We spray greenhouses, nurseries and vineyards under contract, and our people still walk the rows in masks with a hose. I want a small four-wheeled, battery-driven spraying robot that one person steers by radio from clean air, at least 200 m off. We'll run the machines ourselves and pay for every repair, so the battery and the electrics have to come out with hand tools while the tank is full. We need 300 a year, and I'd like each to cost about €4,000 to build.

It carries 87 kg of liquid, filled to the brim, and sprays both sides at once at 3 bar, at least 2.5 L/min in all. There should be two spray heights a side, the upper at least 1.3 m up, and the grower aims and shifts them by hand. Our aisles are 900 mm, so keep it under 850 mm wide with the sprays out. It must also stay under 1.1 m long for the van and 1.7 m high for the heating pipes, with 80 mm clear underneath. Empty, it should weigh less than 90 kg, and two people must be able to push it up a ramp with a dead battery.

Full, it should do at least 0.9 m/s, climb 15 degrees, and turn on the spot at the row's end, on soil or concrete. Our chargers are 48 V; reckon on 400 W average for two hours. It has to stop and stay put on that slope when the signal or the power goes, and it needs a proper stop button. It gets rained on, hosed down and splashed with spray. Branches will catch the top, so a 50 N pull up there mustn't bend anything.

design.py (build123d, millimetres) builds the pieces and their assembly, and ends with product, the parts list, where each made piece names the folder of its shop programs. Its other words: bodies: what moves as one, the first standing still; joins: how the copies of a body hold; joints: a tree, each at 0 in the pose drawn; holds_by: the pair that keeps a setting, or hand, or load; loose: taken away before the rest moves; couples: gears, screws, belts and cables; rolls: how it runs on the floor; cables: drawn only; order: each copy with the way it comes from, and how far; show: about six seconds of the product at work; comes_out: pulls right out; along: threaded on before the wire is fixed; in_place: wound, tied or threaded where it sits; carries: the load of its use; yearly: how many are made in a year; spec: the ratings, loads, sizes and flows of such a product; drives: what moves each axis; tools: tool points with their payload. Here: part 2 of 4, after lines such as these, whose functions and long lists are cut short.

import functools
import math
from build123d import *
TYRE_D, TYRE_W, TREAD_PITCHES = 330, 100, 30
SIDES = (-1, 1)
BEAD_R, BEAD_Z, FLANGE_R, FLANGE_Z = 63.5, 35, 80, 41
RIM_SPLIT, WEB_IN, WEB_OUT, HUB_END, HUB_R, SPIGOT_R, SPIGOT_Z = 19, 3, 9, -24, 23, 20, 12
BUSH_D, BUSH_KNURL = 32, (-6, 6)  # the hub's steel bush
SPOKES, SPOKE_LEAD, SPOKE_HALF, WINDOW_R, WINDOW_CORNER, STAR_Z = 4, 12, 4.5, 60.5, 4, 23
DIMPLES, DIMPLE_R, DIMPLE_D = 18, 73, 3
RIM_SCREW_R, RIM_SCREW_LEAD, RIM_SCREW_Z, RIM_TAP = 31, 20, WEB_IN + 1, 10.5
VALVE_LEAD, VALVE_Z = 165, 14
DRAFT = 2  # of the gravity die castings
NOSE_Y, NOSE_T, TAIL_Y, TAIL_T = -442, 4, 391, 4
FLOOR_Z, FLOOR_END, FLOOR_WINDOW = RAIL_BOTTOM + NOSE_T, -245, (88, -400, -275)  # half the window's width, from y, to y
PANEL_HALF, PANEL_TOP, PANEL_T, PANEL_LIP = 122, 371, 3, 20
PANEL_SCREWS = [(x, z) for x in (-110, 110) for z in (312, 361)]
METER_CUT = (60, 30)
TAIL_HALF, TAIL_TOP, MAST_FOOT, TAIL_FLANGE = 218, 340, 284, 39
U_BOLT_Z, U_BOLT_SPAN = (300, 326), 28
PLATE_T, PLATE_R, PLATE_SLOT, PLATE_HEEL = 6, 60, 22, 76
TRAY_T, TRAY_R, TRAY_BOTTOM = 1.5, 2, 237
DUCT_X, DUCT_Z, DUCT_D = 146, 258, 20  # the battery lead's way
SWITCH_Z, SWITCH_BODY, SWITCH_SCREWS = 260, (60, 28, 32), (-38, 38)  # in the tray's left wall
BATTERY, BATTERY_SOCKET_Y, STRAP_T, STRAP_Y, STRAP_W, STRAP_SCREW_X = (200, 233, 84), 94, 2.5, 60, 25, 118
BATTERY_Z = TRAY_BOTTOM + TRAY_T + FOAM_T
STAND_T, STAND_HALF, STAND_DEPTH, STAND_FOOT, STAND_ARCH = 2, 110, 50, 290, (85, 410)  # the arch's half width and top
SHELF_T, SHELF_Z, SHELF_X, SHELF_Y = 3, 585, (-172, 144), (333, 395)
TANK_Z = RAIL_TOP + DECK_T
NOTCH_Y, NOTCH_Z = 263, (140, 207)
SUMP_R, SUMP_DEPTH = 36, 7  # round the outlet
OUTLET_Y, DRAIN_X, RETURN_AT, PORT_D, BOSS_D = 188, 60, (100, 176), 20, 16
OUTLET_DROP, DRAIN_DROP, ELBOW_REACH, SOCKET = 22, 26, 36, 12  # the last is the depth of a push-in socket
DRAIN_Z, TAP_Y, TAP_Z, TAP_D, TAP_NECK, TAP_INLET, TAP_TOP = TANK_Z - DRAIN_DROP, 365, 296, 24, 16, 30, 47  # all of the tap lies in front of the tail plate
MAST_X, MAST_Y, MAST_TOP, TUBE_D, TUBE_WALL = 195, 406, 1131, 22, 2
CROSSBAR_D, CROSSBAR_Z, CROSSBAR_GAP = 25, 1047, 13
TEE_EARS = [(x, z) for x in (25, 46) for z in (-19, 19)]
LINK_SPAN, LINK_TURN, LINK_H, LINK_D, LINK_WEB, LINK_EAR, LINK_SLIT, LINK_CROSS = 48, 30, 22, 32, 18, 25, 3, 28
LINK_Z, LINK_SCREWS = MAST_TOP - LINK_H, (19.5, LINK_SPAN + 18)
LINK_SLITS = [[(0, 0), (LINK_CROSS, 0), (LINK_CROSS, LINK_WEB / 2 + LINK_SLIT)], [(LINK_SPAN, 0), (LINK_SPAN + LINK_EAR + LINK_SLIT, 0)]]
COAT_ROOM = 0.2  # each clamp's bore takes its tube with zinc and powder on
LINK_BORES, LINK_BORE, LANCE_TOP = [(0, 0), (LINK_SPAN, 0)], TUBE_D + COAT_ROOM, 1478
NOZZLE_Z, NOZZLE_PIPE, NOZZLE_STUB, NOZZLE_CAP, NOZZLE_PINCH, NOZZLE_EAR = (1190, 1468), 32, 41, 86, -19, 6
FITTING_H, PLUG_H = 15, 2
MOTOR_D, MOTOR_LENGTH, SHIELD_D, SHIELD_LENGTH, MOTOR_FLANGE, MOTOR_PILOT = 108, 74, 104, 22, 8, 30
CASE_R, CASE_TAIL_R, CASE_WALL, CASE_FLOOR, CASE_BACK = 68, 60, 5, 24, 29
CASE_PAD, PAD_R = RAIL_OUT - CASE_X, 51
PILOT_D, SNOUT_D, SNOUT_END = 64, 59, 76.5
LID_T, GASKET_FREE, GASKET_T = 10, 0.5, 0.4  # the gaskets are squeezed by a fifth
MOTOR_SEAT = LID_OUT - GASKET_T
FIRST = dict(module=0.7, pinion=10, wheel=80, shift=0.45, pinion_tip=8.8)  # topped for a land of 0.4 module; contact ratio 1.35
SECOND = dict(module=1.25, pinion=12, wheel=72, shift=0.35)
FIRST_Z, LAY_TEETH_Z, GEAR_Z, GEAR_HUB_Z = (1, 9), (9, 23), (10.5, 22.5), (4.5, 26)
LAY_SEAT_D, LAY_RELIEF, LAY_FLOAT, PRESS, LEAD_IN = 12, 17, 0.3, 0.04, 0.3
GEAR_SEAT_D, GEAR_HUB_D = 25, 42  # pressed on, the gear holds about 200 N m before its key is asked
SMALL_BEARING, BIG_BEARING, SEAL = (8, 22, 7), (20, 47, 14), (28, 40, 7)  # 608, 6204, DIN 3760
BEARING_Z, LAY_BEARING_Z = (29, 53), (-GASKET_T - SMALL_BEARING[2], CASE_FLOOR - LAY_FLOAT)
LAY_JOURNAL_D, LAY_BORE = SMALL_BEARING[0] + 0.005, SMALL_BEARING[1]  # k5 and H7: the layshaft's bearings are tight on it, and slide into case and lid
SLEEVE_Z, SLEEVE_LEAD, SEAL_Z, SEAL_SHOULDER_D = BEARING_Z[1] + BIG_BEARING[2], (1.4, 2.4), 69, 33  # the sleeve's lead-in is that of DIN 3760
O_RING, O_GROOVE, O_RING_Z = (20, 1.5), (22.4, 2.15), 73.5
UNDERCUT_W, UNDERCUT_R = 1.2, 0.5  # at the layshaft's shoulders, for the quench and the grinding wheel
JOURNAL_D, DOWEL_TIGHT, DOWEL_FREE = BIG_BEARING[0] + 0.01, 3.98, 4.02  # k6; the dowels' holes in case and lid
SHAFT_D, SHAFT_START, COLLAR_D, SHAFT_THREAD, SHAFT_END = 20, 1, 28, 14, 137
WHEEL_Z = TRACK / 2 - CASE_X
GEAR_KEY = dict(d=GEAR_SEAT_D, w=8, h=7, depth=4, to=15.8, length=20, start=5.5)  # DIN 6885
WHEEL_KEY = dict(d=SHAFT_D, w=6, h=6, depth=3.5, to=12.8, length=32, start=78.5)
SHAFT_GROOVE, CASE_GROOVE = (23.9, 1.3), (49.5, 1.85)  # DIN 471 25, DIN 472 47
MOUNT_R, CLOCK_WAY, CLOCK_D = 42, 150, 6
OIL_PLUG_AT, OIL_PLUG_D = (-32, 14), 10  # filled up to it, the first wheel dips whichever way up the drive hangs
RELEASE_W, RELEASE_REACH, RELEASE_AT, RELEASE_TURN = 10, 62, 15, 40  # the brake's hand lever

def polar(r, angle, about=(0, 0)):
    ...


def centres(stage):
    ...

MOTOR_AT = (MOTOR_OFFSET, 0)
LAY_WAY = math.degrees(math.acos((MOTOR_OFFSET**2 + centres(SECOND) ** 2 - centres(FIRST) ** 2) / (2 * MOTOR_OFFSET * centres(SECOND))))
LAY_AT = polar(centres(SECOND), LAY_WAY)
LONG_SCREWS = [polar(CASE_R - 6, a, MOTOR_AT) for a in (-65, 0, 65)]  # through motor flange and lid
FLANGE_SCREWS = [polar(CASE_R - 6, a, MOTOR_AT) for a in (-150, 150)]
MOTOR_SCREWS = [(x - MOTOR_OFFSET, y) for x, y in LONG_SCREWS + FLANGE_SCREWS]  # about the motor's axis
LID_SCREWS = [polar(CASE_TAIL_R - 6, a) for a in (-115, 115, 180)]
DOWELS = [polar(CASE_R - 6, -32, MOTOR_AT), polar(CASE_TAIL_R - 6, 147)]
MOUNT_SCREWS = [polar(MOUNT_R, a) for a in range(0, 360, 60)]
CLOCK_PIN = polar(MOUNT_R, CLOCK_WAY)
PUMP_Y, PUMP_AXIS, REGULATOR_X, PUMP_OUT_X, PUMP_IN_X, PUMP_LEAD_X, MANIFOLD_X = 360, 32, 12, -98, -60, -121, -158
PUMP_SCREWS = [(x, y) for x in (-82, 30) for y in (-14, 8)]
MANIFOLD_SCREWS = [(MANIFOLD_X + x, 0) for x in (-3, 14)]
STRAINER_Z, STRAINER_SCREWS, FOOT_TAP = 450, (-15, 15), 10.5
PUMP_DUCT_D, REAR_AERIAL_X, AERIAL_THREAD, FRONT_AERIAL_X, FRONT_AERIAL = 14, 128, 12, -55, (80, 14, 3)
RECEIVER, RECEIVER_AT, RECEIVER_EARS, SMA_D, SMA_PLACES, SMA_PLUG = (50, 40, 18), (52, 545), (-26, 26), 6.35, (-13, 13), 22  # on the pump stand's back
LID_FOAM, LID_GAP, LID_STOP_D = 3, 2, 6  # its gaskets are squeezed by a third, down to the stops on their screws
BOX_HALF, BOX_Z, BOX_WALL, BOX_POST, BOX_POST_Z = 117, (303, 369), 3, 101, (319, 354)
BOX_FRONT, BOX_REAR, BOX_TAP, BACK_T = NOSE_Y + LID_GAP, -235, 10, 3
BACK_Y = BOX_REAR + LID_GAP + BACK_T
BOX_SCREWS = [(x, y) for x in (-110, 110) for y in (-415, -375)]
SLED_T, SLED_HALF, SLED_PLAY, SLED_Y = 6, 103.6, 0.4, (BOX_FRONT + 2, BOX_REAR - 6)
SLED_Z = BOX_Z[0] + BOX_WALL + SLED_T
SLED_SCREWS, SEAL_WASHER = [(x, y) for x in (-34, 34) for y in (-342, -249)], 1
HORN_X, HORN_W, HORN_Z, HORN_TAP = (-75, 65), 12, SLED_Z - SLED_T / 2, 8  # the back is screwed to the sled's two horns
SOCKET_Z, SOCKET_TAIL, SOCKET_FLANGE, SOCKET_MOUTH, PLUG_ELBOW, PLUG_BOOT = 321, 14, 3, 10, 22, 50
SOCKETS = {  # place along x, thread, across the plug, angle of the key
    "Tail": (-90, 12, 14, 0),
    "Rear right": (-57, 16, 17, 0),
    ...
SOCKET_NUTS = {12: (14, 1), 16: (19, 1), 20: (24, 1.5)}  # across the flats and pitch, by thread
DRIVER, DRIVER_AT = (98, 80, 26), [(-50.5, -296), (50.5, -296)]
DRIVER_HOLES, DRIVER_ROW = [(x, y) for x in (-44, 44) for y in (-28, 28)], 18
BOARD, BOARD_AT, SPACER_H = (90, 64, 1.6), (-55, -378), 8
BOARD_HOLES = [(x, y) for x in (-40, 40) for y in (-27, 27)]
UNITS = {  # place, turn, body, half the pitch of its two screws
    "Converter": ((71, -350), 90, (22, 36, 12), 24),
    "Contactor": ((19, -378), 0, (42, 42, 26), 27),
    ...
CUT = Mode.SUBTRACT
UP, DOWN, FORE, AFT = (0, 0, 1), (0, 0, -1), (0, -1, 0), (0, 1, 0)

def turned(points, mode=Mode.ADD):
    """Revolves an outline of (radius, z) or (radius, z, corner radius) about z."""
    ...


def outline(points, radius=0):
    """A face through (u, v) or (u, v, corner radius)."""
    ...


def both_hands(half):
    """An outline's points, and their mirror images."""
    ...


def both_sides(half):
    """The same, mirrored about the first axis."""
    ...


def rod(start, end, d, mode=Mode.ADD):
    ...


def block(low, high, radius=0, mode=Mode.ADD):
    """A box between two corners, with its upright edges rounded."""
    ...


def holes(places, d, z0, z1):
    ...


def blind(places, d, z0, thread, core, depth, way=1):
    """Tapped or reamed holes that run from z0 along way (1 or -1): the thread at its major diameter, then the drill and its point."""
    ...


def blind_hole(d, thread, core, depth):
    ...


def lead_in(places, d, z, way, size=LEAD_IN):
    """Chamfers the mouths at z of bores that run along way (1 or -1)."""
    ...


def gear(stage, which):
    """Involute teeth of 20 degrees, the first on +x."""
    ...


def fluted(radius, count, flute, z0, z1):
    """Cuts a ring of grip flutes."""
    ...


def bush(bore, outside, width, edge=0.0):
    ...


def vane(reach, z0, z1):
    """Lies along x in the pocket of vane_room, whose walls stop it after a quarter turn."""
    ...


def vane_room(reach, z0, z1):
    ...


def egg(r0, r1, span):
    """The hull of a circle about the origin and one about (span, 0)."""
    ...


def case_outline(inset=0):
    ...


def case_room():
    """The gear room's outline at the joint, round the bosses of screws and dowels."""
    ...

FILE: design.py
def case_body(stock=0.0):
    """The case as cast, with stock on the joint, the pad, the pilot and the snout's end."""
    lean = math.tan(math.radians(DRAFT))
    with BuildPart() as room:
        extrude(case_room(), CASE_FLOOR)
        draft([f for f in room.faces() if abs(f.normal_at().Z) < 0.5], Plane.XY, DRAFT)
        fillet(room.edges().group_by(Axis.Z)[-1], 1.5)
    with BuildPart() as p:
        extrude(case_outline(), CASE_BACK, taper=DRAFT)
        fillet(p.edges().group_by(Axis.Z)[-1], 4)
        extrude(Pos(0, 0, CASE_BACK) * egg(PAD_R, 16, centres(SECOND)).rotate(Axis.Z, LAY_WAY), CASE_PAD + stock - CASE_BACK, taper=10)
        fillet(p.faces().filter_by(Plane.XY).sort_by(Axis.Z)[1].inner_wires().edges(), 1.5)
        pilot, end = CASE_PAD + PLATE_T, SNOUT_END + stock
        cone = pilot + (PILOT_D - SNOUT_D) / 2  # leads the pilot into its plate
        turned([(0, CASE_BACK), (MOUNT_R, CASE_BACK), (MOUNT_R, CASE_PAD + stock), (PILOT_D / 2 + 1.1 * stock, CASE_PAD + stock, stock), (PILOT_D / 2 + stock, pilot - stock), (SNOUT_D / 2, cone, 1.5),
                (SNOUT_D / 2 - lean * (end - cone), end), (0, end)])
        add(room.part, mode=CUT)
        if stock:
            extrude(case_outline() - case_room(), -stock)
    return p.part


def make_gear_case():
    seat, groove = BIG_BEARING[1] / 2, BEARING_Z[0] - CASE_GROOVE[1]
    with BuildPart() as p:
        add(case_body())
        turned([(0, CASE_FLOOR), (seat, CASE_FLOOR), (seat, groove), (CASE_GROOVE[0] / 2, groove), (CASE_GROOVE[0] / 2, BEARING_Z[0]), (seat, BEARING_Z[0]), (seat, SLEEVE_Z),
                (SEAL_SHOULDER_D / 2, SLEEVE_Z), (SEAL_SHOULDER_D / 2, SEAL_Z), (SEAL[1] / 2, SEAL_Z), (SEAL[1] / 2, SNOUT_END), (0, SNOUT_END)], CUT)
        holes([LAY_AT], LAY_BORE, CASE_FLOOR, CASE_FLOOR + SMALL_BEARING[2])
        holes([LAY_AT], LAY_RELIEF, CASE_FLOOR, CASE_FLOOR + SMALL_BEARING[2] + 0.5)
        lead_in([(0, 0)], 2 * seat, CASE_FLOOR, 1)
        lead_in([LAY_AT], LAY_BORE, CASE_FLOOR, 1)
        lead_in([(0, 0)], SEAL[1], SNOUT_END, -1)
        holes(MOUNT_SCREWS, 6, CASE_FLOOR, CASE_PAD)
        blind(LONG_SCREWS + LID_SCREWS, 5, 0, 14, 4.2, 17)
        blind(DOWELS, DOWEL_TIGHT, 0, 7, 3.8, 8.5)
        blind([CLOCK_PIN], CLOCK_D - 0.02, CASE_PAD, 6.5, 5.8, 7.3, -1)
    return p.part


def make_gear_lid():
    """The origin lies on its outer face."""
    with BuildPart() as p:
        extrude(case_outline(), LID_T)
        holes([MOTOR_AT], MOTOR_PILOT, 0, LID_T)
        holes([LAY_AT], LAY_BORE, LID_T - SMALL_BEARING[2], LID_T)
        holes([LAY_AT], LAY_RELIEF, LID_T - SMALL_BEARING[2] - 0.5, LID_T)
        lead_in([LAY_AT], LAY_BORE, LID_T, -1)
        holes(LONG_SCREWS + LID_SCREWS, 5.5, 0, LID_T)
        holes(FLANGE_SCREWS, 5, 0, LID_T)
        holes([OIL_PLUG_AT], OIL_PLUG_D, 0, LID_T)
        holes(DOWELS, DOWEL_FREE, 0, LID_T)
    return p.part


def make_oil_plug():
    """DIN 908, on its sealing ring."""
    r = OIL_PLUG_D / 2
    with BuildPart() as p:
        turned([(0, -7), (r - 0.5, -7), (r, -6.5), (r, 0), (r + 2, 0), (r + 2, 4), (0, 4)])
        with BuildSketch(Plane.XY.offset(4)):
            RegularPolygon(2.5, 6, major_radius=False)
        extrude(amount=-5, mode=CUT)
    return p.part


def make_case_gasket():
    with BuildPart() as p:
        extrude(case_outline() - case_room(), GASKET_FREE)
        holes(LONG_SCREWS + LID_SCREWS, 5.5, 0, GASKET_FREE)
        holes(DOWELS, 4.5, 0, GASKET_FREE)
    return p.part


def make_motor_gasket():
    """Seals the lid's pilot bore and the screw holes under the motor's flange."""
    with BuildPart() as p:
        add(bush(MOTOR_PILOT + 1, 2 * CASE_R, GASKET_FREE))
        holes(MOTOR_SCREWS, 5.5, 0, GASKET_FREE)
    return p.part


def layshaft_outline(tip):
    r, wide = LAY_JOURNAL_D / 2, SMALL_BEARING[2]
    a, b, seat = -GASKET_T, CASE_FLOOR - LAY_FLOAT, (LAY_SEAT_D + PRESS) / 2
    return [(0, a - wide), (r - 0.5, a - wide), (r, a - wide + 0.5), (r, a), (seat - 0.4, a), (seat, a + 1), (seat, LAY_TEETH_Z[0]), (tip, LAY_TEETH_Z[0]), (tip, LAY_TEETH_Z[1]),
            (5.5, LAY_TEETH_Z[1]), (5.5, b), (r, b), (r, b + wide - 0.5), (r - 0.5, b + wide), (0, b + wide)]


UNDERCUTS, UNDERCUT_FLOOR = (-GASKET_T - UNDERCUT_W, CASE_FLOOR - LAY_FLOAT), SMALL_BEARING[0] / 2 - UNDERCUT_R


def make_layshaft():
    mouth = SMALL_BEARING[0] / 2 + 0.2
    with BuildPart() as p:
        turned(layshaft_outline(6.35))
        for z in UNDERCUTS:
            turned([(mouth, z), (UNDERCUT_FLOOR, z, UNDERCUT_R), (UNDERCUT_FLOOR, z + UNDERCUT_W, UNDERCUT_R), (mouth, z + UNDERCUT_W)], CUT)
        extrude(Pos(0, 0, LAY_TEETH_Z[0]) * gear(SECOND, "pinion"), LAY_TEETH_Z[1] - LAY_TEETH_Z[0], dir=(0, 0, 1))
    return p.part


def make_first_wheel():
    wide = FIRST_Z[1] - FIRST_Z[0]
    with BuildPart() as p:
        extrude(gear(FIRST, "wheel"), wide, dir=(0, 0, 1))
        turned([(0, 0), (LAY_SEAT_D / 2, 0), (LAY_SEAT_D / 2, wide - 0.5), (LAY_SEAT_D / 2 + 0.5, wide), (0, wide)], CUT)
    return p.part


def keyway_in_hub(key, z0, z1):
    block((0, -key["w"] / 2, z0), (key["to"], key["w"] / 2, z1), mode=CUT)


def make_output_gear():
    r, hub, (low, high) = GEAR_SEAT_D / 2, GEAR_HUB_D / 2, GEAR_HUB_Z
    with BuildPart() as p:
        extrude(Pos(0, 0, GEAR_Z[0]) * gear(SECOND, "wheel"), GEAR_Z[1] - GEAR_Z[0], dir=(0, 0, 1))
        turned([(0, low), (hub, low), (hub, GEAR_Z[0], 1), (hub + 2, GEAR_Z[0]), (hub + 2, GEAR_Z[1]), (hub, GEAR_Z[1], 1), (hub, high), (0, high)])
        turned([(0, low), (r, low), (r, high - 0.6), (r + 0.6, high), (0, high)], CUT)
        keyway_in_hub(GEAR_KEY, low, high)
    return p.part


def shaft_outline():
    """Pilot, gear seat, collar, bearing seats, hub seat and thread. The gear is pressed on; sleeve and hub slide on with 0.03 of play."""
    r, slip, thread, neck = JOURNAL_D / 2, SHAFT_D / 2 - 0.015, SHAFT_THREAD / 2, WHEEL_Z + SPIGOT_Z - 2
    pilot, seat, (low, high) = GEAR_SEAT_D / 2 - 0.02, (GEAR_SEAT_D + PRESS) / 2, GEAR_HUB_Z
    groove = low - SHAFT_GROOVE[1]
    return [(0, SHAFT_START), (pilot - 0.5, SHAFT_START), (pilot, SHAFT_START + 0.5), (pilot, groove), (SHAFT_GROOVE[0] / 2, groove), (SHAFT_GROOVE[0] / 2, low), (seat, low), (seat, high),
            (COLLAR_D / 2, high), (COLLAR_D / 2, BEARING_Z[0]), (r, BEARING_Z[0]), (r, SLEEVE_Z), (slip, SLEEVE_Z + 1), (slip, neck - 1), (slip - 1, neck), (thread - 1.3, neck), (thread - 1.3, neck + 3.5),
            (thread, neck + 4.8), (thread, SHAFT_END - 1.3), (thread - 1.3, SHAFT_END), (0, SHAFT_END)]


def key_seat(key):
    return Pos(key["d"] / 2 - key["depth"], 0, key["start"])


def make_wheel_shaft():
    with BuildPart() as p:
        turned(shaft_outline())
        add([key_seat(key) * parallel_key(key) for key in (GEAR_KEY, WHEEL_KEY)], mode=CUT)
    return p.part


SPACER_W, SPACER_EDGE = BEARING_Z[1] - BEARING_Z[0] - BIG_BEARING[2], 0.3
INNER_SPACER, OUTER_SPACER, SLEEVE_W = (SHAFT_D + 0.2, 26, SPACER_W), (41, BIG_BEARING[1] - 0.1, SPACER_W), WHEEL_Z + HUB_END - SLEEVE_Z


def inner_spacer_outline():
    """Its collar lies in the outer spacer, and keeps it centred until the shaft is in."""
    r, big, collar, e = INNER_SPACER[0] / 2, INNER_SPACER[1] / 2, OUTER_SPACER[0] / 2 - 0.5, SPACER_EDGE
    half = [(r, e), (r + e, 0), (big - e, 0), (big, e), (big, 3.5), (collar - e, 3.5), (collar, 3.5 + e)]
    return half + [(u, SPACER_W - z) for u, z in half[::-1]]


def make_inner_spacer():
    with BuildPart() as p:
        turned(inner_spacer_outline())
    return p.part


def make_outer_spacer():
    return bush(*OUTER_SPACER, SPACER_EDGE)


def sleeve_outline():
    r, big, e = SHAFT_D / 2, SEAL[0] / 2, SPACER_EDGE
    return [(r, e), (r + e, 0), (big - SLEEVE_LEAD[0], 0), (big, SLEEVE_LEAD[1]), (big, SLEEVE_W - e), (big - e, SLEEVE_W), (r + e, SLEEVE_W), (r, SLEEVE_W - e)]


def make_seal_sleeve():
    """Hardened and plunge-ground under the seal's lips; an O-ring shuts its bore."""
    with BuildPart() as p:
        turned(sleeve_outline())
        holes([(0, 0)], O_GROOVE[0], O_RING_Z - SLEEVE_Z - O_GROOVE[1] / 2, O_RING_Z - SLEEVE_Z + O_GROOVE[1] / 2)
    return p.part


def make_o_ring():
    with BuildPart() as p:
        Torus(sum(O_RING) / 2, O_RING[1] / 2)
    return p.part


def make_motor_stator():
    """The origin is the middle of the flange's face."""
    r = MOTOR_D / 2
    with BuildPart() as p:
        turned([(6.05, 3), (MOTOR_PILOT / 2 - 0.5, 3), (MOTOR_PILOT / 2 - 0.02, 2.5), (MOTOR_PILOT / 2 - 0.02, 0), (CASE_R, 0), (CASE_R, -MOTOR_FLANGE, 2), (r, -MOTOR_FLANGE), (r, -MOTOR_LENGTH, 2),
                (6.05, -MOTOR_LENGTH), (6.05, -64), (30.5, -64), (30.5, -18), (6.05, -18)])
        holes(MOTOR_SCREWS, 5.5, -MOTOR_FLANGE, 0)
    return p.part


def make_motor_shield():
    r, end = SHIELD_D / 2, -MOTOR_LENGTH - SHIELD_LENGTH
    with BuildPart() as p:
        turned([(r - 5, -MOTOR_LENGTH), (r + 1, -MOTOR_LENGTH), (r + 1, -MOTOR_LENGTH - 4), (r - 1, -MOTOR_LENGTH - 4), (r - 1, -MOTOR_LENGTH - 6), (r, -MOTOR_LENGTH - 6), (r, end, 2), (r - 5, end)])
        rod((3 - r, 0, end + 8), (-r - 10, 0, end + 8), 13)  # lead outlet
        side = polar(RELEASE_W / 2, RELEASE_TURN + 90)
        notch = [(0, -RELEASE_W / 2), (MOTOR_D, -RELEASE_W / 2), polar(MOTOR_D, RELEASE_TURN, side), side]  # its ends stop the release lever
        extrude(Pos(0, 0, end) * Rot(0, 0, RELEASE_AT) * outline(notch), 2, dir=(0, 0, 1), mode=CUT)
    return p.part


def make_motor_brake():
    r, end = SHIELD_D / 2 - 5, -MOTOR_LENGTH - SHIELD_LENGTH
    with BuildPart() as p:
        turned([(6.05, -MOTOR_LENGTH), (r, -MOTOR_LENGTH), (r, end + 2), (8, end + 2), (8, end - 1), (0, end - 1), (0, end + 5), (6.05, end + 5)])
        for x, y in (polar(34, RELEASE_AT + RELEASE_TURN / 2 + a) for a in (60, 180, 300)):
            rod((x, y, end + 2), (x, y, end), 8)
    return p.part


def make_release_lever():
    """Turned over, its ramps lift the brake's armature and rest in a detent, and its switch keeps the driver off."""
    end = -MOTOR_LENGTH - SHIELD_LENGTH
    with BuildPart() as p:
        with BuildSketch(Plane.XY.offset(end - 1)):
            Circle(19)
            Rectangle(RELEASE_REACH, RELEASE_W, align=(Align.MIN, Align.CENTER))
            Circle(8.05, mode=CUT)
        extrude(amount=2.95)
        rod((RELEASE_REACH, 0, end - 1), (RELEASE_REACH, 0, end + 16), 12)
    return p.part


def make_motor_rotor():
    teeth = FIRST_Z[0] - MOTOR_SEAT - 2
    with BuildPart() as p:
        turned([(0, teeth), (6, teeth), (6, -18.1), (12, -18.1), (12, -20), (30, -20), (30, -62), (12, -62), (12, -63.9), (6, -63.9), (6, -MOTOR_LENGTH - 15), (0, -MOTOR_LENGTH - 15)])
        extrude(Pos(0, 0, teeth) * gear(FIRST, "pinion"), FIRST_Z[1] - FIRST_Z[0] + 2.5, dir=(0, 0, 1))
    return p.part


def make_lip_seal():
    """A sprung lip toward the gears, and a dust lip toward the wheel."""
    r, big, wide = SEAL[0] / 2, SEAL[1] / 2 + 0.1, SEAL[2]  # DIN 3760 press allowance
    with BuildPart() as p:
        turned([(big, 0), (big, wide), (r - 0.1, wide), (r - 0.1, wide - 0.4), (r + 0.8, wide - 1.2), (r + 0.8, 3.5), (r - 0.15, 2), (r + 0.8, 0.5), (r + 2.2, 0.5), (r + 2.2, 5), (big - 1.5, 5), (big - 1.5, 0)])
    return p.part


def make_case_circlip():
    with BuildPart() as p:
        add(bush(42, CASE_GROOVE[0], 1.75))
        block((0, -4, 0), (30, 4, 2), mode=CUT)
    return p.part


def make_shaft_circlip():
    with BuildPart() as p:
        add(bush(SHAFT_GROOVE[0], 29.4, 1.2))
        block((-20, -1.5, 0), (0, 1.5, 2), mode=CUT)
    return p.part


def parallel_key(key):
    """Stands along z, its underside on x = 0."""
    with BuildPart(mode=Mode.PRIVATE) as p:
        with BuildSketch(Plane.YZ):
            with Locations((0, key["length"] / 2)):
                SlotOverall(key["length"], key["w"], rotation=90)
        extrude(amount=key["h"])
    return p.part


def make_gear_key():
    return parallel_key(GEAR_KEY)


def make_wheel_key():
    return parallel_key(WHEEL_KEY)


def bearing_inner(size):
    return bush(size[0], size[0] + 0.32 * (size[1] - size[0]), size[2])


def bearing_outer(size):
    bore, outside, wide = size
    r, shield = bore / 2 + 0.16 * (outside - bore) + 0.05, outside / 2 - 0.14 * (outside - bore)
    with BuildPart() as p:
        turned([(r, 0.3), (shield, 0.3), (shield, 0), (outside / 2, 0), (outside / 2, wide), (shield, wide), (shield, wide - 0.3), (r, wide - 0.3)])
    return p.part


# ================================================================ wheel
RIM_SCREWS = [polar(RIM_SCREW_R, SPOKE_LEAD + RIM_SCREW_LEAD + 360 * k / SPOKES) for k in range(SPOKES)]
RIM_DIMPLES = [polar(DIMPLE_R, 360 * k / DIMPLES) for k in range(DIMPLES)]
RIM_LIP_R = BEAD_R - 4.5


def rim_inner_room():
    """The as-cast hollow on the inboard side, from the hub's end round to the flange."""
    lean = math.tan(math.radians(DRAFT))
    return [(HUB_R, HUB_END), (HUB_R + lean * (WEB_IN - HUB_END), WEB_IN, 3), (RIM_LIP_R - lean * (WEB_IN + FLANGE_Z), WEB_IN, 4), (RIM_LIP_R, -FLANGE_Z)]


def rim_inner_outside():
    """The turned faces from the flange's inboard face over the bead seat to the lip."""
    return [(FLANGE_R - 1, -FLANGE_Z), (FLANGE_R, 1 - FLANGE_Z), (FLANGE_R, -BEAD_Z - 1.5), (FLANGE_R - 1.5, -BEAD_Z), (BEAD_R, -BEAD_Z, 3), (BEAD_R, RIM_SPLIT - 1), (BEAD_R - 0.8, RIM_SPLIT - 0.2)]


def rim_inner_dish():
    """The as-cast hollow on the outboard side, from the lip to the joint face."""
    return [(RIM_LIP_R, RIM_SPLIT - 0.2), (RIM_LIP_R - (RIM_SPLIT - WEB_OUT + 3) * math.tan(math.radians(DRAFT)), WEB_OUT - 2, 3), (44, WEB_OUT - 2), (42, WEB_OUT)]


def make_rim_inner():
    r = BUSH_D / 2
    with BuildPart() as p:
        turned([(r, HUB_END), *rim_inner_room(), *rim_inner_outside(), *rim_inner_dish(), (r + 0.6, WEB_OUT), (r, WEB_OUT - 0.6)])
        holes(RIM_SCREWS, 6.6, WEB_IN - 1, WEB_OUT)
        holes(RIM_SCREWS, 12, WEB_IN - 3, RIM_SCREW_Z)
        notch = Solid.make_box(12, 10, RIM_SPLIT, Plane((RIM_LIP_R - 4, -5, VALVE_Z - 5)))  # for the valve
        add(notch.rotate(Axis.Z, VALVE_LEAD), mode=CUT)
    return p.part


def hub_bush_outline():
    """From the bore at the inboard end over the press seat and the collar."""
    r, seat, spigot = SHAFT_D / 2, (BUSH_D + PRESS) / 2, SPIGOT_R - 0.03
    return [(r, HUB_END + 0.6), (r + 0.6, HUB_END), (seat - 0.5, HUB_END), (seat, HUB_END + 1.5), (seat, WEB_OUT), (spigot, WEB_OUT), (spigot, SPIGOT_Z - 0.6), (spigot - 0.6, SPIGOT_Z),
            (r + LEAD_IN, SPIGOT_Z), (r, SPIGOT_Z - LEAD_IN)]


def make_hub_bush():
    """Knurled and pressed into the inner rim; its collar keeps the wheel on and centres the outer rim. It takes the key, and the wheel nut clamps it steel on steel."""
    with BuildPart() as p:
        turned(hub_bush_outline())
        keyway_in_hub(WHEEL_KEY, HUB_END, SPIGOT_Z)
    return p.part


def rim_outer_back():
    """From the centre bore over the back of the spokes and the bead seat to the flange."""
    return [(SPIGOT_R, WEB_OUT), (39, WEB_OUT), (RIM_LIP_R - 3, RIM_SPLIT, 6), (BEAD_R - 0.8, RIM_SPLIT), (BEAD_R, RIM_SPLIT + 0.8), (BEAD_R, BEAD_Z, 3), (FLANGE_R - 1.5, BEAD_Z), (FLANGE_R, BEAD_Z + 1.5)]


def rim_outer_face():
    """From the flange over the ring and the dished spokes to the centre bore."""
    return [(FLANGE_R, FLANGE_Z - 1), (FLANGE_R - 1, FLANGE_Z), (BEAD_R + 0.5, FLANGE_Z), (WINDOW_R + 1, FLANGE_Z - 2), (27, STAR_Z), (SPIGOT_R + 1, STAR_Z), (SPIGOT_R, STAR_Z - 1)]


def rim_windows(top):
    """The room between the swept spokes, which narrows toward the back."""
    a, c = polar(WINDOW_R, SPOKE_HALF), polar(WINDOW_R, 360 / SPOKES - SPOKE_HALF)
    with BuildSketch(Plane.XY.offset(FLANGE_Z), mode=Mode.PRIVATE) as s:
        with BuildLine():
            ThreePointArc(a, polar(WINDOW_R, 180 / SPOKES), c)
            Polyline(c, polar(31, 360 / SPOKES + 1), a)
        make_face()
        fillet(s.vertices().sort_by(Axis.X)[0], 7)
        fillet([v for v in s.vertices() if abs(math.hypot(v.X, v.Y) - WINDOW_R) < 0.01], WINDOW_CORNER)
    with BuildPart(mode=Mode.PRIVATE) as p:
        extrude(s.sketch, FLANGE_Z - WEB_OUT + 4, dir=(0, 0, -1), taper=DRAFT)
        if top > FLANGE_Z:
            extrude(s.sketch, top - FLANGE_Z, dir=(0, 0, 1), taper=-DRAFT)
    return [p.part.rotate(Axis.Z, SPOKE_LEAD + 360 * k / SPOKES) for k in range(SPOKES)]

def make_rim_outer():
    """Ring and spokes are deep enough to bear the tyre's 5.5 kN of side thrust as cast: 60 MPa at the spokes' corners."""
    with BuildPart() as p:
        turned(rim_outer_back() + rim_outer_face())
        add(rim_windows(FLANGE_Z), mode=CUT)
        lead_in([(0, 0)], 2 * SPIGOT_R, WEB_OUT, 1)
        add([Solid.make_cone(DIMPLE_D / 2, 0, DIMPLE_D / 2, Plane((*at, FLANGE_Z), z_dir=DOWN)) for at in RIM_DIMPLES], mode=CUT)
        blind(RIM_SCREWS, 6, WEB_OUT, RIM_TAP, 5, RIM_TAP + 2)
    return p.part


TYRE_ROOM = [(BEAD_R, 27), (84, 28), (100, 43, 30), (143, 39, 36), (153, 0)]


def make_tyre():
    r, w = TYRE_D / 2, TYRE_W / 2
    step = 360 / TREAD_PITCHES
    skin = [(BEAD_R, BEAD_Z, 3), (FLANGE_R + 0.5, BEAD_Z), (FLANGE_R + 1.5, FLANGE_Z), (101, w + 1, 40), (117, w - 0.5), (118, w + 0.6), (120, w + 0.4), (121, w - 1.2), (r - 17, w - 6, 34), (r - 6, 0)]
    lugs = [  # section, start, sweep
        ([(124, w - 5), (125, w), (143, w - 4.5), (147, w - 11), (136, w - 14)], 0, 0.72),
        ([(140, w - 15), (149, w - 8), (156, w - 16), (159.5, w - 24), (148, w - 23)], 0.35, 0.68),
        ([(151, 22), (161, 22), (r - 0.7, 9), (154, 9)], 0.85, 0.6),
    ]
    with BuildPart() as p:
        turned(both_sides(skin))
        blocks = [Solid.revolve((Plane.XZ * outline([(u, s * v) for u, v in section])).face(), sweep * step, Axis.Z).rotate(Axis.Z, (start + s / 4) * step) for section, start, sweep in lugs for s in SIDES]
        blocks.append(Solid.revolve((Plane.XZ * outline([(154, -6), (r, -6), (r, 6), (154, 6)])).face(), 0.62 * step, Axis.Z).rotate(Axis.Z, -0.31 * step + 270))
        add([b.rotate(Axis.Z, k * step) for b in blocks for k in range(TREAD_PITCHES)])
        turned(both_sides(TYRE_ROOM), CUT)
    return p.part


def make_inner_tube():
    inside = [(BEAD_R + 1.5, 25.5), (84.5, 26.5), (100.6, 41.4, 28.5), (141.8, 37.6, 34.5), (151.4, 0)]
    with BuildPart() as p:
        turned(both_sides(TYRE_ROOM))
        turned(both_sides(inside), CUT)
        rod((*polar(BEAD_R + 1, VALVE_LEAD), VALVE_Z), (*polar(48, VALVE_LEAD), VALVE_Z), 7)
        rod((*polar(49, VALVE_LEAD), VALVE_Z - 4), (*polar(49, VALVE_LEAD), VALVE_Z + 18), 8)
        rod((*polar(BEAD_R + 2, VALVE_LEAD), VALVE_Z), (*polar(50, VALVE_LEAD), VALVE_Z), 3, CUT)
    return p.part


# ================================================================ mast
def make_upright():
    return bush(TUBE_D - 2 * TUBE_WALL, TUBE_D, MAST_TOP - MAST_FOOT)


def make_crossbar():
    return bush(CROSSBAR_D - 2 * TUBE_WALL, CROSSBAR_D, 2 * (MAST_X - CROSSBAR_GAP))


def make_nozzle_tube():
    return bush(TUBE_D - 2 * TUBE_WALL, TUBE_D, LANCE_TOP - LINK_Z)


def link_outline():
    with BuildSketch(mode=Mode.PRIVATE) as s:
        with Locations(LINK_BORES):
            Circle(LINK_D / 2)
        Rectangle(LINK_SPAN + LINK_EAR, LINK_WEB, align=(Align.MIN, Align.CENTER))
        fillet([v for v in s.vertices() if abs(abs(v.Y) - LINK_WEB / 2) < 0.01], 3.5)
    return s.sketch


def make_offset_link():
    """Each bore has a slit and a screw of its own: the upright's slit leaves through the web's rear side, the nozzle tube's through the ear."""
    with BuildPart() as p:
        extrude(link_outline(), LINK_H)
        holes(LINK_BORES, LINK_BORE, 0, LINK_H)
        lead_in(LINK_BORES, LINK_BORE, 0, 1)
        lead_in(LINK_BORES, LINK_BORE, LINK_H, -1)
        with BuildSketch():
            for slit in LINK_SLITS:
                for a, b in zip(slit, slit[1:]):
                    SlotCenterPoint((Vector(a) + Vector(b)) / 2, b, LINK_SLIT)
        extrude(amount=LINK_H, mode=CUT)
        for x in LINK_SCREWS:
            rod((x, 0, LINK_H / 2), (x, LINK_WEB / 2 + 2, LINK_H / 2), 5.5, CUT)
            rod((x, 0, LINK_H / 2), (x, -LINK_WEB / 2 - 2, LINK_H / 2), 5, CUT)
            rod((x, LINK_WEB / 2 - 1, LINK_H / 2), (x, LINK_D, LINK_H / 2), 10, CUT)
    return p.part


def make_tee_clamp():
    """The origin is where the two tubes' axes meet; the branch is slit."""
    with BuildPart() as p:
        rod((0, 0, -26), (0, 0, 26), TUBE_D + 3)
        rod((0, 0, 0), (56, 0, 0), CROSSBAR_D + 4)
        with BuildSketch(Plane.XZ):
            with Locations(TEE_EARS):
                Circle(5.5)
            add(outline([(0, -24), (25, -19), (50, -16), (50, 16), (25, 19), (0, 24)]))
        extrude(amount=4, both=True)
        for x, z in TEE_EARS:
            rod((x, -4, z), (x, 4, z), 4.4, CUT)
            for s in SIDES:
                rod((x, 4 * s, z), (x, 16 * s, z), 9, CUT)
        rod((0, 0, -30), (0, 0, 30), TUBE_D + COAT_ROOM, CUT)
        rod((CROSSBAR_GAP, 0, 0), (56, 0, 0), CROSSBAR_D + COAT_ROOM, CUT)
        block((0, -0.6, -30), (56, 0.6, 30), mode=CUT)
    return p.part


def make_u_bolt():
    """The origin lies on the tube's axis; the legs point to -y."""
    r = U_BOLT_SPAN / 2
    with BuildPart() as p:
        with BuildLine() as path:
            Line((r, -25), (r, 0))
            ThreePointArc((r, 0), (0, r), (-r, 0))
            Line((-r, 0), (-r, -25))
        with BuildSketch(Plane((r, -25, 0), z_dir=(0, 1, 0))):
            Circle(3)
        sweep(path=path.line)
    return p.part


def make_tube_plug():
    """Its three thin ribs bend back in the tube."""
    r, core = TUBE_D / 2, TUBE_D / 2 - TUBE_WALL - 0.8
    ribs = [q for z in (-2.5, -5.5, -8.5) for q in ((core, z), (core + 1.05, z), (core + 1.05, z - 0.4), (core, z - 1.2))]
    with BuildPart() as p:
        turned([(0, PLUG_H), (r + 2, PLUG_H, 1.5), (r + 2, 0), (core, 0), *ribs, (core, -12), (core - 1.2, -12), (core - 1.2, 0), (0, 0)])
    return p.part


def nozzle_body(through):
    """Collar, feed pipe, barrel and anti-drip valve. The origin lies on the tube's axis, and it sprays toward +x."""
    top = NOZZLE_STUB if through else 21
    root, way = Vector(44, 0, -4), Vector(0.6, 0, -0.8)
    with BuildPart() as p:
        rod((0, 0, -10), (0, 0, 10), 32)
        block((NOZZLE_PINCH - 6, -NOZZLE_EAR - 2.5, -9), (0, NOZZLE_EAR, 9), 2)
        rod((0, 0, 0), (NOZZLE_CAP + 10, 0, 0), 18)
        rod((NOZZLE_CAP - 4, 0, 0), (NOZZLE_CAP, 0, 0), 26)
        rod((NOZZLE_PIPE, 0, -NOZZLE_STUB), (NOZZLE_PIPE, 0, top), 14)
        rod(root, root + way * 36, 19)
        knob = Plane(root + way * 30, x_dir=(0, 1, 0), z_dir=way)
        with BuildSketch(knob):
            Circle(13)
            with PolarLocations(13, 6):
                Circle(5.5)
        extrude(amount=17)
        rod(root + way * 40, root + way * 55, 17)
        rod((0, 0, -12), (0, 0, 12), TUBE_D + COAT_ROOM, CUT)
        block((NOZZLE_PINCH - 7, -1, -12), (0, 1, 12), mode=CUT)
        rod((NOZZLE_PINCH, -NOZZLE_EAR, 0), (NOZZLE_PINCH, NOZZLE_EAR, 0), 4.4, CUT)
        rod((NOZZLE_PINCH, NOZZLE_EAR, 0), (NOZZLE_PINCH, 16, 0), 9, CUT)
        with BuildSketch(Plane.XZ.offset(NOZZLE_EAR)):
            with Locations((NOZZLE_PINCH, 0)):
                RegularPolygon(3.55, 6, major_radius=False)  # holds the nut
        extrude(amount=10, mode=CUT)
        rod((NOZZLE_PIPE, 0, -NOZZLE_STUB), (NOZZLE_PIPE, 0, top if through else 4), 6, CUT)
        rod((NOZZLE_PIPE, 0, 0), (NOZZLE_CAP + 10, 0, 0), 5, CUT)
        for z, s in [(-NOZZLE_STUB, 1)] + [(top, -1)] * through:
            rod((NOZZLE_PIPE, 0, z), (NOZZLE_PIPE, 0, z + 8 * s), 10, CUT)
    return p.part


def make_lower_nozzle():
    return nozzle_body(True)


def make_upper_nozzle():
    return nozzle_body(False)


def make_spray_tip():
    with BuildPart() as p:
        turned([(9, 0), (16, 0, 1), (16, 20, 3), (11.5, 22), (11, 31, 3), (5, 33), (4.5, 39), (0.6, 39), (0.6, 36), (3, 30), (3, 10), (9, 10)])
        fluted(17.5, 8, 7, 5, 24)
    return p.part


def push_fitting(hose):
    """Its thread is 2 larger than its hose."""
    r = hose / 2
    with BuildPart() as p:
        turned([(r - 1.5, -7), (r + 1, -7), (r + 1, 0), (r + 2.2, 0), (r + 2.2, 9.5), (r + 3, 9.5), (r + 3, FITTING_H - 3), (r + 1.5, FITTING_H - 3), (r + 1.5, FITTING_H), (r, FITTING_H),
                (r, FITTING_H - SOCKET), (r - 1.5, FITTING_H - SOCKET)])
        with BuildSketch():
            RegularPolygon(r + 3, 6, major_radius=False)
            Circle(r + 2, mode=CUT)
        extrude(amount=7)
    return p.part


def make_hose_fitting():
    return push_fitting(8)


def make_bypass_fitting():
    return push_fitting(10)


# ================================================================ pump and hoses, about the shelf's top
PUMP_OUT, PUMP_BYPASS, PUMP_IN = (PUMP_OUT_X, -24, 58), (44, 0, 54), (PUMP_IN_X, -3, -16)
MANIFOLD_IN, MANIFOLD_RIGHT, MANIFOLD_LEFT = (-11, 0, 58), (13, 0, 36), (13, 22, 19)


def make_pump():
    with BuildPart() as p:
        block((-108, -20, 0), (38, 20, 12), 4)
        rod((-48, 0, PUMP_AXIS), (42, 0, PUMP_AXIS), 54)
        block((-98, -28, 6), (-46, 26, 56), 9)
        rod((-118, 0, PUMP_AXIS + 2), (-98, 0, PUMP_AXIS + 2), 50)
        fillet(p.edges().filter_by(GeomType.CIRCLE).group_by(Axis.X)[0], 9)
        block((PUMP_LEAD_X - 6, -8, PUMP_AXIS - 12), (-112, 8, PUMP_AXIS + 8), 2)  # lead outlet
        block((-76, -16, 45), (PUMP_BYPASS[0], 16, 66), 3)
        for x in (-74, -50, -26):
            block((x, -20, 60), (x + 18, 18, 76), 4)
        rod((PUMP_OUT_X, -24, 24), PUMP_OUT, 19)
        rod((*PUMP_IN[:2], 5), PUMP_IN, 19)
        rod(PUMP_IN, (*PUMP_IN[:2], 40), 9, CUT)
        rod(PUMP_IN, (*PUMP_IN[:2], PUMP_IN[2] + SOCKET), 12, CUT)
        rod((PUMP_OUT_X - 4, -3, 34), (-52, -3, 34), 24, CUT)
        rod((PUMP_OUT_X, -3, 34), (PUMP_OUT_X, -26, 34), 8, CUT)
        rod((PUMP_OUT_X, -24, 33), PUMP_OUT, 7, CUT)
        rod((*PUMP_OUT[:2], PUMP_OUT[2] - SOCKET), PUMP_OUT, 10, CUT)
        rod((-66, 0, 40), (-66, 0, 56), 6, CUT)
        rod((-66, 0, 54), PUMP_BYPASS, 7, CUT)
        rod((PUMP_BYPASS[0] - 9, 0, 54), PUMP_BYPASS, 12, CUT)
        holes([(REGULATOR_X, 0)], 14, 58, 66)
        holes(PUMP_SCREWS, 4, 0, FOOT_TAP)
    return p.part


def make_regulator():
    with BuildPart() as p:
        turned([(0, -8), (7, -8), (7, 36), (0, 36)])
        with BuildSketch(Plane.XY.offset(33)):
            RegularPolygon(10, 6, major_radius=False)
        extrude(amount=11)
        holes([(0, 0)], 8, 20, 44)
    return p.part


def make_regulator_knob():
    with BuildPart() as p:
        turned([(0, 22), (3.95, 22), (3.95, 44), (20, 44), (22, 47), (22, 61, 4), (0, 63)])
        fluted(27, 6, 16, 44, 64)
    return p.part


def make_manifold():
    with BuildPart() as p:
        block((-14, -11, 0), (23, 11, 28), 9)
        rod((MANIFOLD_IN[0], 0, 14), MANIFOLD_IN, 21)
        rod((MANIFOLD_RIGHT[0], 0, 14), MANIFOLD_RIGHT, 16)
        rod((MANIFOLD_LEFT[0], 0, MANIFOLD_LEFT[2]), MANIFOLD_LEFT, 16)
        rod((MANIFOLD_IN[0] - 3, 0, 19), (MANIFOLD_RIGHT[0] + 3, 0, 19), 7, CUT)
        for port, way, d in ((MANIFOLD_IN, (0, 0, 1), 10), (MANIFOLD_RIGHT, (0, 0, 1), 8), (MANIFOLD_LEFT, (0, 1, 0), 8)):
            rod((port[0], 0, 19), port, d - 3, CUT)
            rod(Vector(port) - Vector(way) * SOCKET, port, d, CUT)
        holes([(x - MANIFOLD_X, y) for x, y in MANIFOLD_SCREWS], 4, 0, FOOT_TAP)
    return p.part


STRAINER_PORT, STRAINER_BACK = 48, TAIL_Y - STAND_T - PUMP_Y - PUMP_IN[1]


def make_strainer():
    with BuildPart() as p:
        turned([(6, STRAINER_PORT), (10, STRAINER_PORT), (10, 32), (21, 28), (21, -28), (10, -32), (10, -STRAINER_PORT), (6, -STRAINER_PORT), (6, SOCKET - STRAINER_PORT), (4.5, SOCKET - STRAINER_PORT),
                (4.5, -26), (17, -24), (17, 24), (4.5, 26), (4.5, STRAINER_PORT - SOCKET), (6, STRAINER_PORT - SOCKET)])
        block((-8, 18, -22), (8, STRAINER_BACK, 22))
        for z in STRAINER_SCREWS:
            rod((0, STRAINER_BACK - FOOT_TAP, z), (0, STRAINER_BACK, z), 4, CUT)
    return p.part


def hose(d, radius, corners):
    """Runs from the bottom of one socket to the bottom of another; about its start."""
    corners = [Vector(q) - Vector(corners[0]) for q in corners]
    with BuildPart() as p:
        with BuildLine() as path:
            FilletPolyline(*corners, radius=radius)
        with BuildSketch(Plane((0, 0, 0), z_dir=corners[1])):
            Circle(d / 2)
            Circle(d / 2 - 1.5, mode=CUT)
        sweep(path=path.line)
    return p.part


SHELF = Vector(0, PUMP_Y, SHELF_Z)
STRAINER_AT = Vector(PUMP_IN_X, PUMP_Y + PUMP_IN[1], STRAINER_Z)
MANIFOLD_AT = SHELF + (MANIFOLD_X, 0, 0)
OUTLET_AT = Vector(0, OUTLET_Y, TANK_Z - SUMP_DEPTH)
OUTLET_Z, RETURN_Z = OUTLET_AT.Z - OUTLET_DROP, TANK_Z + RETURN_AT[1]
ELBOW_Y, TAP_AT = OUTLET_Y + ELBOW_REACH - SOCKET, Vector(DRAIN_X, TAP_Y, TAP_Z)
SUCTION = [(0, ELBOW_Y, OUTLET_Z), (0, 270, OUTLET_Z), (STRAINER_AT.X, STRAINER_AT.Y, OUTLET_Z), STRAINER_AT + (0, 0, SOCKET - STRAINER_PORT)]
PRESSURE = [SHELF + PUMP_OUT + (0, 0, -SOCKET), SHELF + PUMP_OUT + (0, 0, 14), (-128, 346, 730), MANIFOLD_AT + MANIFOLD_IN + (0, 0, 76), MANIFOLD_AT + MANIFOLD_IN + (0, 0, -SOCKET)]
RETURN = [SHELF + PUMP_BYPASS + (FITTING_H - SOCKET, 0, 0), (RETURN_AT[0], PUMP_Y, SHELF_Z + PUMP_BYPASS[2]), (RETURN_AT[0], PUMP_Y, RETURN_Z), (RETURN_AT[0], NOTCH_Y + 10, RETURN_Z)]


def make_drain_hose():
    return bush(13, 16, TAP_Y - TAP_INLET + SOCKET - ELBOW_Y)


def make_suction_hose():
    return hose(12, 48, SUCTION)


def make_pressure_hose():
    return hose(10, 26, PRESSURE)


def make_return_hose():
    return hose(10, 36, RETURN)


def make_riser_hose():
    return bush(9, 12, SHELF_Z + PUMP_IN[2] - STRAINER_Z - STRAINER_PORT + 2 * SOCKET)


# ================================================================ electrics
def box_room(inset=0):
    """The control box's bore, between the posts that take its screws."""
    x, low, high = BOX_HALF - BOX_WALL - inset, BOX_Z[0] + BOX_WALL + inset, BOX_Z[1] - BOX_WALL - inset
    return outline(both_hands([(BOX_POST, low), (BOX_POST, BOX_POST_Z[0]), (x, BOX_POST_Z[0]), (x, BOX_POST_Z[1]), (BOX_POST, BOX_POST_Z[1]), (BOX_POST, high)]), 1.5)


def lid_outline():
    return outline(both_hands([(BOX_HALF, z) for z in BOX_Z]), 2)


def box_section():
    """An extrusion on two feet, with grooves that guide the sled along its floor; x across, y up."""
    with BuildSketch(mode=Mode.PRIVATE) as s:
        add(outline(both_hands([(BOX_POST + 1, BOX_Z[0], 1), (BOX_POST + 1, FLOOR_Z, 1), (BOX_HALF, FLOOR_Z, 1), (BOX_HALF, BOX_Z[1], 2)])))
        add(box_room(), mode=CUT)
        with Locations((0, SLED_Z - SLED_T)):
            Rectangle(2 * (SLED_HALF + SLED_PLAY), SLED_T + SLED_PLAY, align=(Align.CENTER, Align.MIN), mode=CUT)
    return s.sketch


def make_control_box():
    """The origin lies on the ground, under the vehicle's middle."""
    with BuildPart() as p:
        extrude(Plane.XZ.offset(-BOX_FRONT) * box_section(), BOX_REAR - BOX_FRONT, dir=(0, 1, 0))
        add([stand((x, y, z), way) * blind_hole(4, BOX_TAP, 3.3, BOX_TAP + 3) for x, z in PANEL_SCREWS for y, way in ((BOX_FRONT, AFT), (BOX_REAR, FORE))], mode=CUT)
        blind(BOX_SCREWS, 5, FLOOR_Z, BOX_TAP, 4.2, BOX_TAP + 3)
        holes(SLED_SCREWS, 4.5, BOX_Z[0], BOX_Z[0] + BOX_WALL)
    return p.part


def make_box_gasket():
    """Drawn like the box's section."""
    with BuildPart() as p:
        extrude(lid_outline() - box_room(2), LID_FOAM, dir=(0, 0, 1))
        holes(PANEL_SCREWS, LID_STOP_D, 0, LID_FOAM)
        for x in HORN_X:
            block((x - HORN_W / 2 - 1, SLED_Z - SLED_T, 0), (x + HORN_W / 2 + 1, SLED_Z, LID_FOAM), mode=CUT)
    return p.part


def make_box_back():
    """Drawn like the box's section."""
    with BuildPart() as p:
        extrude(lid_outline(), BACK_T, dir=(0, 0, 1))
        holes(PANEL_SCREWS, 4.5, 0, BACK_T)
        holes([(x, HORN_Z) for x in HORN_X], 3.4, 0, BACK_T)
        for x, d, *_ in SOCKETS.values():
            holes([(x, SOCKET_Z)], d + 0.4, 0, BACK_T)
    return p.part


def sled_taps():
    """The sled's tapped holes for units (M4) and board (M3)."""
    m4 = [(x + u, y + v) for x, y in DRIVER_AT for u, v in DRIVER_HOLES] + [polar(half, turn + 90 * s, at) for at, turn, _, half in UNITS.values() for s in SIDES]
    return m4, [(BOARD_AT[0] + u, BOARD_AT[1] + v) for u, v in BOARD_HOLES]


def make_sled():
    """Carries the electrics and the back, so that all is wired in the open. Four screws draw it onto heat paste on the box's floor, which takes the drivers' heat."""
    (front, rear), back = SLED_Y, BACK_Y - BACK_T
    horns = [q for x in HORN_X[::-1] for q in ((x + HORN_W / 2, rear, 1.5), (x + HORN_W / 2, back), (x - HORN_W / 2, back), (x - HORN_W / 2, rear, 1.5))]
    m4, m3 = sled_taps()
    with BuildPart() as p:
        extrude(outline([(-SLED_HALF, front), (SLED_HALF, front), (SLED_HALF, rear), *horns, (-SLED_HALF, rear)], 1), SLED_T, dir=(0, 0, 1))
        holes(m4 + SLED_SCREWS, 4, 0, SLED_T)
        holes(m3, 3, 0, SLED_T)
        add([stand((x, back, SLED_T / 2), FORE) * blind_hole(3, HORN_TAP, 2.5, HORN_TAP + 2) for x in HORN_X], mode=CUT)
    return p.part


def make_control_board():
    with BuildPart() as p:
        block((-BOARD[0] / 2, -BOARD[1] / 2, 0), (BOARD[0] / 2, BOARD[1] / 2, BOARD[2]), 2)
        holes(BOARD_HOLES, 3.2, 0, BOARD[2])
    return p.part


def make_battery():
    w, d, h = BATTERY
    with BuildPart() as p:
        block((-w / 2, -d / 2, 0), (w / 2, d / 2, h), 8)
        chamfer(p.edges().group_by(Axis.Z)[0], 3)
        with BuildSketch(Plane.XY.offset(h - 16)):  # a carrying handle on each side
            RectangleRounded(w + 60, 88, 12)
            RectangleRounded(w + 44, 72, 6, mode=CUT)
        extrude(amount=10)
        block((w / 2, BATTERY_SOCKET_Y - 13, DUCT_Z - BATTERY_Z - 10), (w / 2 + 10, BATTERY_SOCKET_Y + 13, DUCT_Z - BATTERY_Z + 10), 2)  # keyed power socket
    return p.part


def make_main_switch():
    """Its flange stands on the tray's outer face."""
    w, h, deep = SWITCH_BODY
    with BuildPart() as p:
        block((SWITCH_SCREWS[0] - 6, -h / 2 - 4, 0), (SWITCH_SCREWS[1] + 6, h / 2 + 4, 3), 4)
        block((-w / 2, -h / 2, -deep), (w / 2, h / 2, 0), 2)
        holes([(x, 0) for x in SWITCH_SCREWS], 4.5, 0, 3)
        holes([(0, 0)], 20, -5, 3)
        vane_room(7, -7, -5)
    return p.part


def make_main_knob():
    """As it stands when the battery is on."""
    with BuildPart() as p:
        turned([(0, -5), (9.95, -5), (9.95, 3.2), (15, 3.2), (15, 6), (0, 6)])
        block((-14, -4, 6), (14, 4, 16), 3)
        vane(7, -6.8, -5)
    return p.part


def make_motor_driver():
    w, d, h = DRIVER
    with BuildPart() as p:
        block((-w / 2, -d / 2, 0), (w / 2, d / 2, 3), 3)
        block((11 - w / 2, -d / 2, 3), (w / 2 - 11, d / 2, DRIVER_ROW))  # plug rows: supply and signals in front, motors behind
        block((11 - w / 2, 14 - d / 2, DRIVER_ROW), (w / 2 - 11, d / 2 - 14, h), 3)
        for x in range(-24, 25, 12):
            block((x - 3, 14 - d / 2, h - 6), (x + 3, d / 2 - 14, h), mode=CUT)
        holes(DRIVER_HOLES, 4.5, 0, 3)
    return p.part


def unit_body(name):
    *_, (w, d, h), half = UNITS[name]
    block((-6, -half - 5, 0), (6, half + 5, 3), 3)
    block((-w / 2, -d / 2, 0), (w / 2, d / 2, h), 3)
    holes([(0, s * half) for s in SIDES], 4.5, 0, 3)
    return w, d, h


def unit(name):
    """A bought unit with two feet and two terminal blocks."""
    with BuildPart() as p:
        w, d, h = unit_body(name)
        for s in SIDES:
            block((2 - w / 2, s * d / 4 - 4, h), (w / 2 - 2, s * d / 4 + 4, h + 6), 1)
    return p.part


def make_fuse():
    """Its three blade fuses stand out toward -x, at the box's mouth, and all its terminals lie behind them."""
    with BuildPart() as p:
        w, d, h = unit_body("Fuse")
        block((w / 2 - 7, 2 - d / 2, h), (w / 2 - 1, d / 2 - 2, h + 6), 1)
        for y in (-13, 0, 13):
            block((-w / 2 - 9, y - 2, 4), (-w / 2, y + 2, 15))
    return p.part


def panel_plug_nose(mode=Mode.ADD):
    """The keyed nose with its latch's barb, which is also the socket's mouth."""
    w, d, h = UNITS["Panel socket"][2]
    extrude(Plane.YZ.offset(-w / 2) * outline([(3 - d / 2, 2), (d / 2 - 3, 2), (d / 2 - 3, h - 5), (d / 2 - 6, h - 2), (3 - d / 2, h - 2)]), 8, dir=(1, 0, 0), mode=mode)
    extrude(Plane.XZ * outline([(3 - w / 2, h - 2), (6 - w / 2, h - 2), (3 - w / 2, h - 1.5)]), 3, both=True, mode=mode)


def make_panel_socket():
    with BuildPart() as p:
        unit_body("Panel socket")
        panel_plug_nose(CUT)
    return p.part


def make_panel_plug():
    """Placed like its socket; the loom leaves sideways, along +y."""
    w, d, h = UNITS["Panel socket"][2]
    with BuildPart() as p:
        block((-w / 2 - 11, -d / 2, 1), (-w / 2, d / 2, h - 1), 2)
        panel_plug_nose()
    return p.part


def make_stop_switch():
    """Panel fittings stand on the panel's face and reach back along -z."""
    with BuildPart() as p:
        turned([(0, -42), (11, -42), (11, 0), (15, 0), (15, 6, 1.5), (7, 6), (7, -8), (0, -8)])
    return p.part


def make_stop_button():
    with BuildPart() as p:
        turned([(0, -4), (6.95, -4), (6.95, 10), (17, 10), (19, 13), (19, 29, 3), (14, 30), (13, 28.5), (0, 28.5)])
    return p.part


def make_charging_socket():
    with BuildPart() as p:
        turned([(0, -24), (9.5, -24), (9.5, 0), (14, 0), (14, 3), (12, 3), (12, 12, 2), (7, 12), (7, 10), (0, 10)])
        rod((0, 0, 9), (0, 0, 15), 6)
    return p.part


def make_power_button():
    with BuildPart() as p:
        turned([(0, -22), (6, -22), (6, 0), (7.5, 0), (7, 2), (4.5, 2), (4.5, 4, 1), (0, 4)])
    return p.part


def make_battery_meter():
    w, h = METER_CUT[0] / 2 - 0.1, METER_CUT[1] / 2 - 0.1
    with BuildPart() as p:
        block((-w - 4, -h - 4, 0), (w + 4, h + 4, 4), 2)
        block((-w + 4, -h + 1, 2.5), (w - 4, h - 1, 4), 1, CUT)
        block((-w, -h, -20), (w, h, 0), 1)
        for s in SIDES:
            extrude(Plane.XZ * outline([(s * w, -PANEL_T), (s * (w + 0.7), -PANEL_T), (s * w, -10)]), 5, both=True)
    return p.part


def plug_nose(name, mode=Mode.ADD):
    """The nose with its key and the barb of its latch, which is also the socket's mouth."""
    _, d, _, key = SOCKETS[name]
    r, tip = d / 2 - 2.5, SOCKET_FLANGE - SOCKET_MOUTH
    turned([(0, tip), (r, tip), (r, tip + 2), (r + 0.4, tip + 4), (r, tip + 4), (r, SOCKET_FLANGE), (0, SOCKET_FLANGE)], mode)
    add(Rot(0, 0, key) * Solid.make_box(r + 1, 2, SOCKET_MOUTH, Plane((0, -1, tip))), mode=mode)


def lead_socket(name):
    """Sealed bulkhead socket, whose keyway takes only its own plug."""
    d = SOCKETS[name][1]
    with BuildPart() as p:
        turned([(0, -SOCKET_TAIL), (d / 2 - 1.5, -SOCKET_TAIL), (d / 2 - 1.5, -10), (d / 2, -10), (d / 2, 0), (0, 0)])
        with BuildSketch():
            RegularPolygon(SOCKET_NUTS[d][0] / 2, 6, major_radius=False)
        extrude(amount=SOCKET_FLANGE)
        plug_nose(name, CUT)
    return p.part


def lead_plug(name):
    """Angled push-pull plug: it latches and seals as it is pushed home, and a pull on its shell frees it. The shell's grip points along +y, and hangs below the frame."""
    r = SOCKETS[name][2] / 2
    with BuildPart() as p:
        turned([(0, SOCKET_FLANGE), (r, SOCKET_FLANGE), (r, PLUG_ELBOW + r, 3), (0, PLUG_ELBOW + r)])
        rod((0, 0, PLUG_ELBOW), (0, PLUG_BOOT, PLUG_ELBOW), r + 5)
        plug_nose(name)
    return p.part


def make_aerial_plug():
    """The origin lies at its socket's foot."""
    with BuildPart() as p:
        with BuildSketch(Plane.XY.offset(3)):
            RegularPolygon(4, 6, major_radius=False)
        extrude(amount=7)
        rod((0, 0, 10), (0, 0, SMA_PLUG), 5)
        holes([(0, 0)], SMA_D, 3, 8)
    return p.part


def make_receiver():
    """Its two SMA sockets point along +x, and its lead leaves along -x."""
    w, d, h = RECEIVER
    with BuildPart() as p:
        block((-w / 2, -d / 2, 0), (w / 2, d / 2, h), 3)
        block((-7, RECEIVER_EARS[0] - 6, 0), (7, RECEIVER_EARS[1] + 6, 3), 3)
        holes([(0, y) for y in RECEIVER_EARS], 4.5, 0, 3)
        for y in SMA_PLACES:
            rod((w / 2, y, h / 2), (w / 2 + 8, y, h / 2), SMA_D)
    return p.part


def make_rear_aerial():
    with BuildPart() as p:
        turned([(0, -10), (AERIAL_THREAD / 2, -10), (AERIAL_THREAD / 2, 0), (12, 0), (12, 10), (9, 16), (8, 55, 5), (0, 55)])
    return p.part


def make_front_aerial():
    w, d, h = FRONT_AERIAL
    with BuildPart() as p:
        block((-w / 2, -d / 2, -h), (w / 2, d / 2, 0), 2)
    return p.part


def grommet(hole, t):
    r = hole / 2
    with BuildPart() as p:
        turned([(r - 2, -2), (r + 0.5, -2), (r + 1.2, 0), (r, 0), (r, t), (r + 2, t), (r + 2, t + 2), (r - 2, t + 2)])
    return p.part


def make_grommet():
    return grommet(DUCT_D, TRAY_T)


def make_shelf_grommet():
    return grommet(PUMP_DUCT_D, SHELF_T)


def make_board_spacer():
    with BuildPart() as p:
        with BuildSketch():
            RegularPolygon(2.75, 6, major_radius=False)
        extrude(amount=SPACER_H)
        rod((0, 0, -5), (0, 0, 0), 3)
        holes([(0, 0)], 3, 2, SPACER_H)
    return p.part
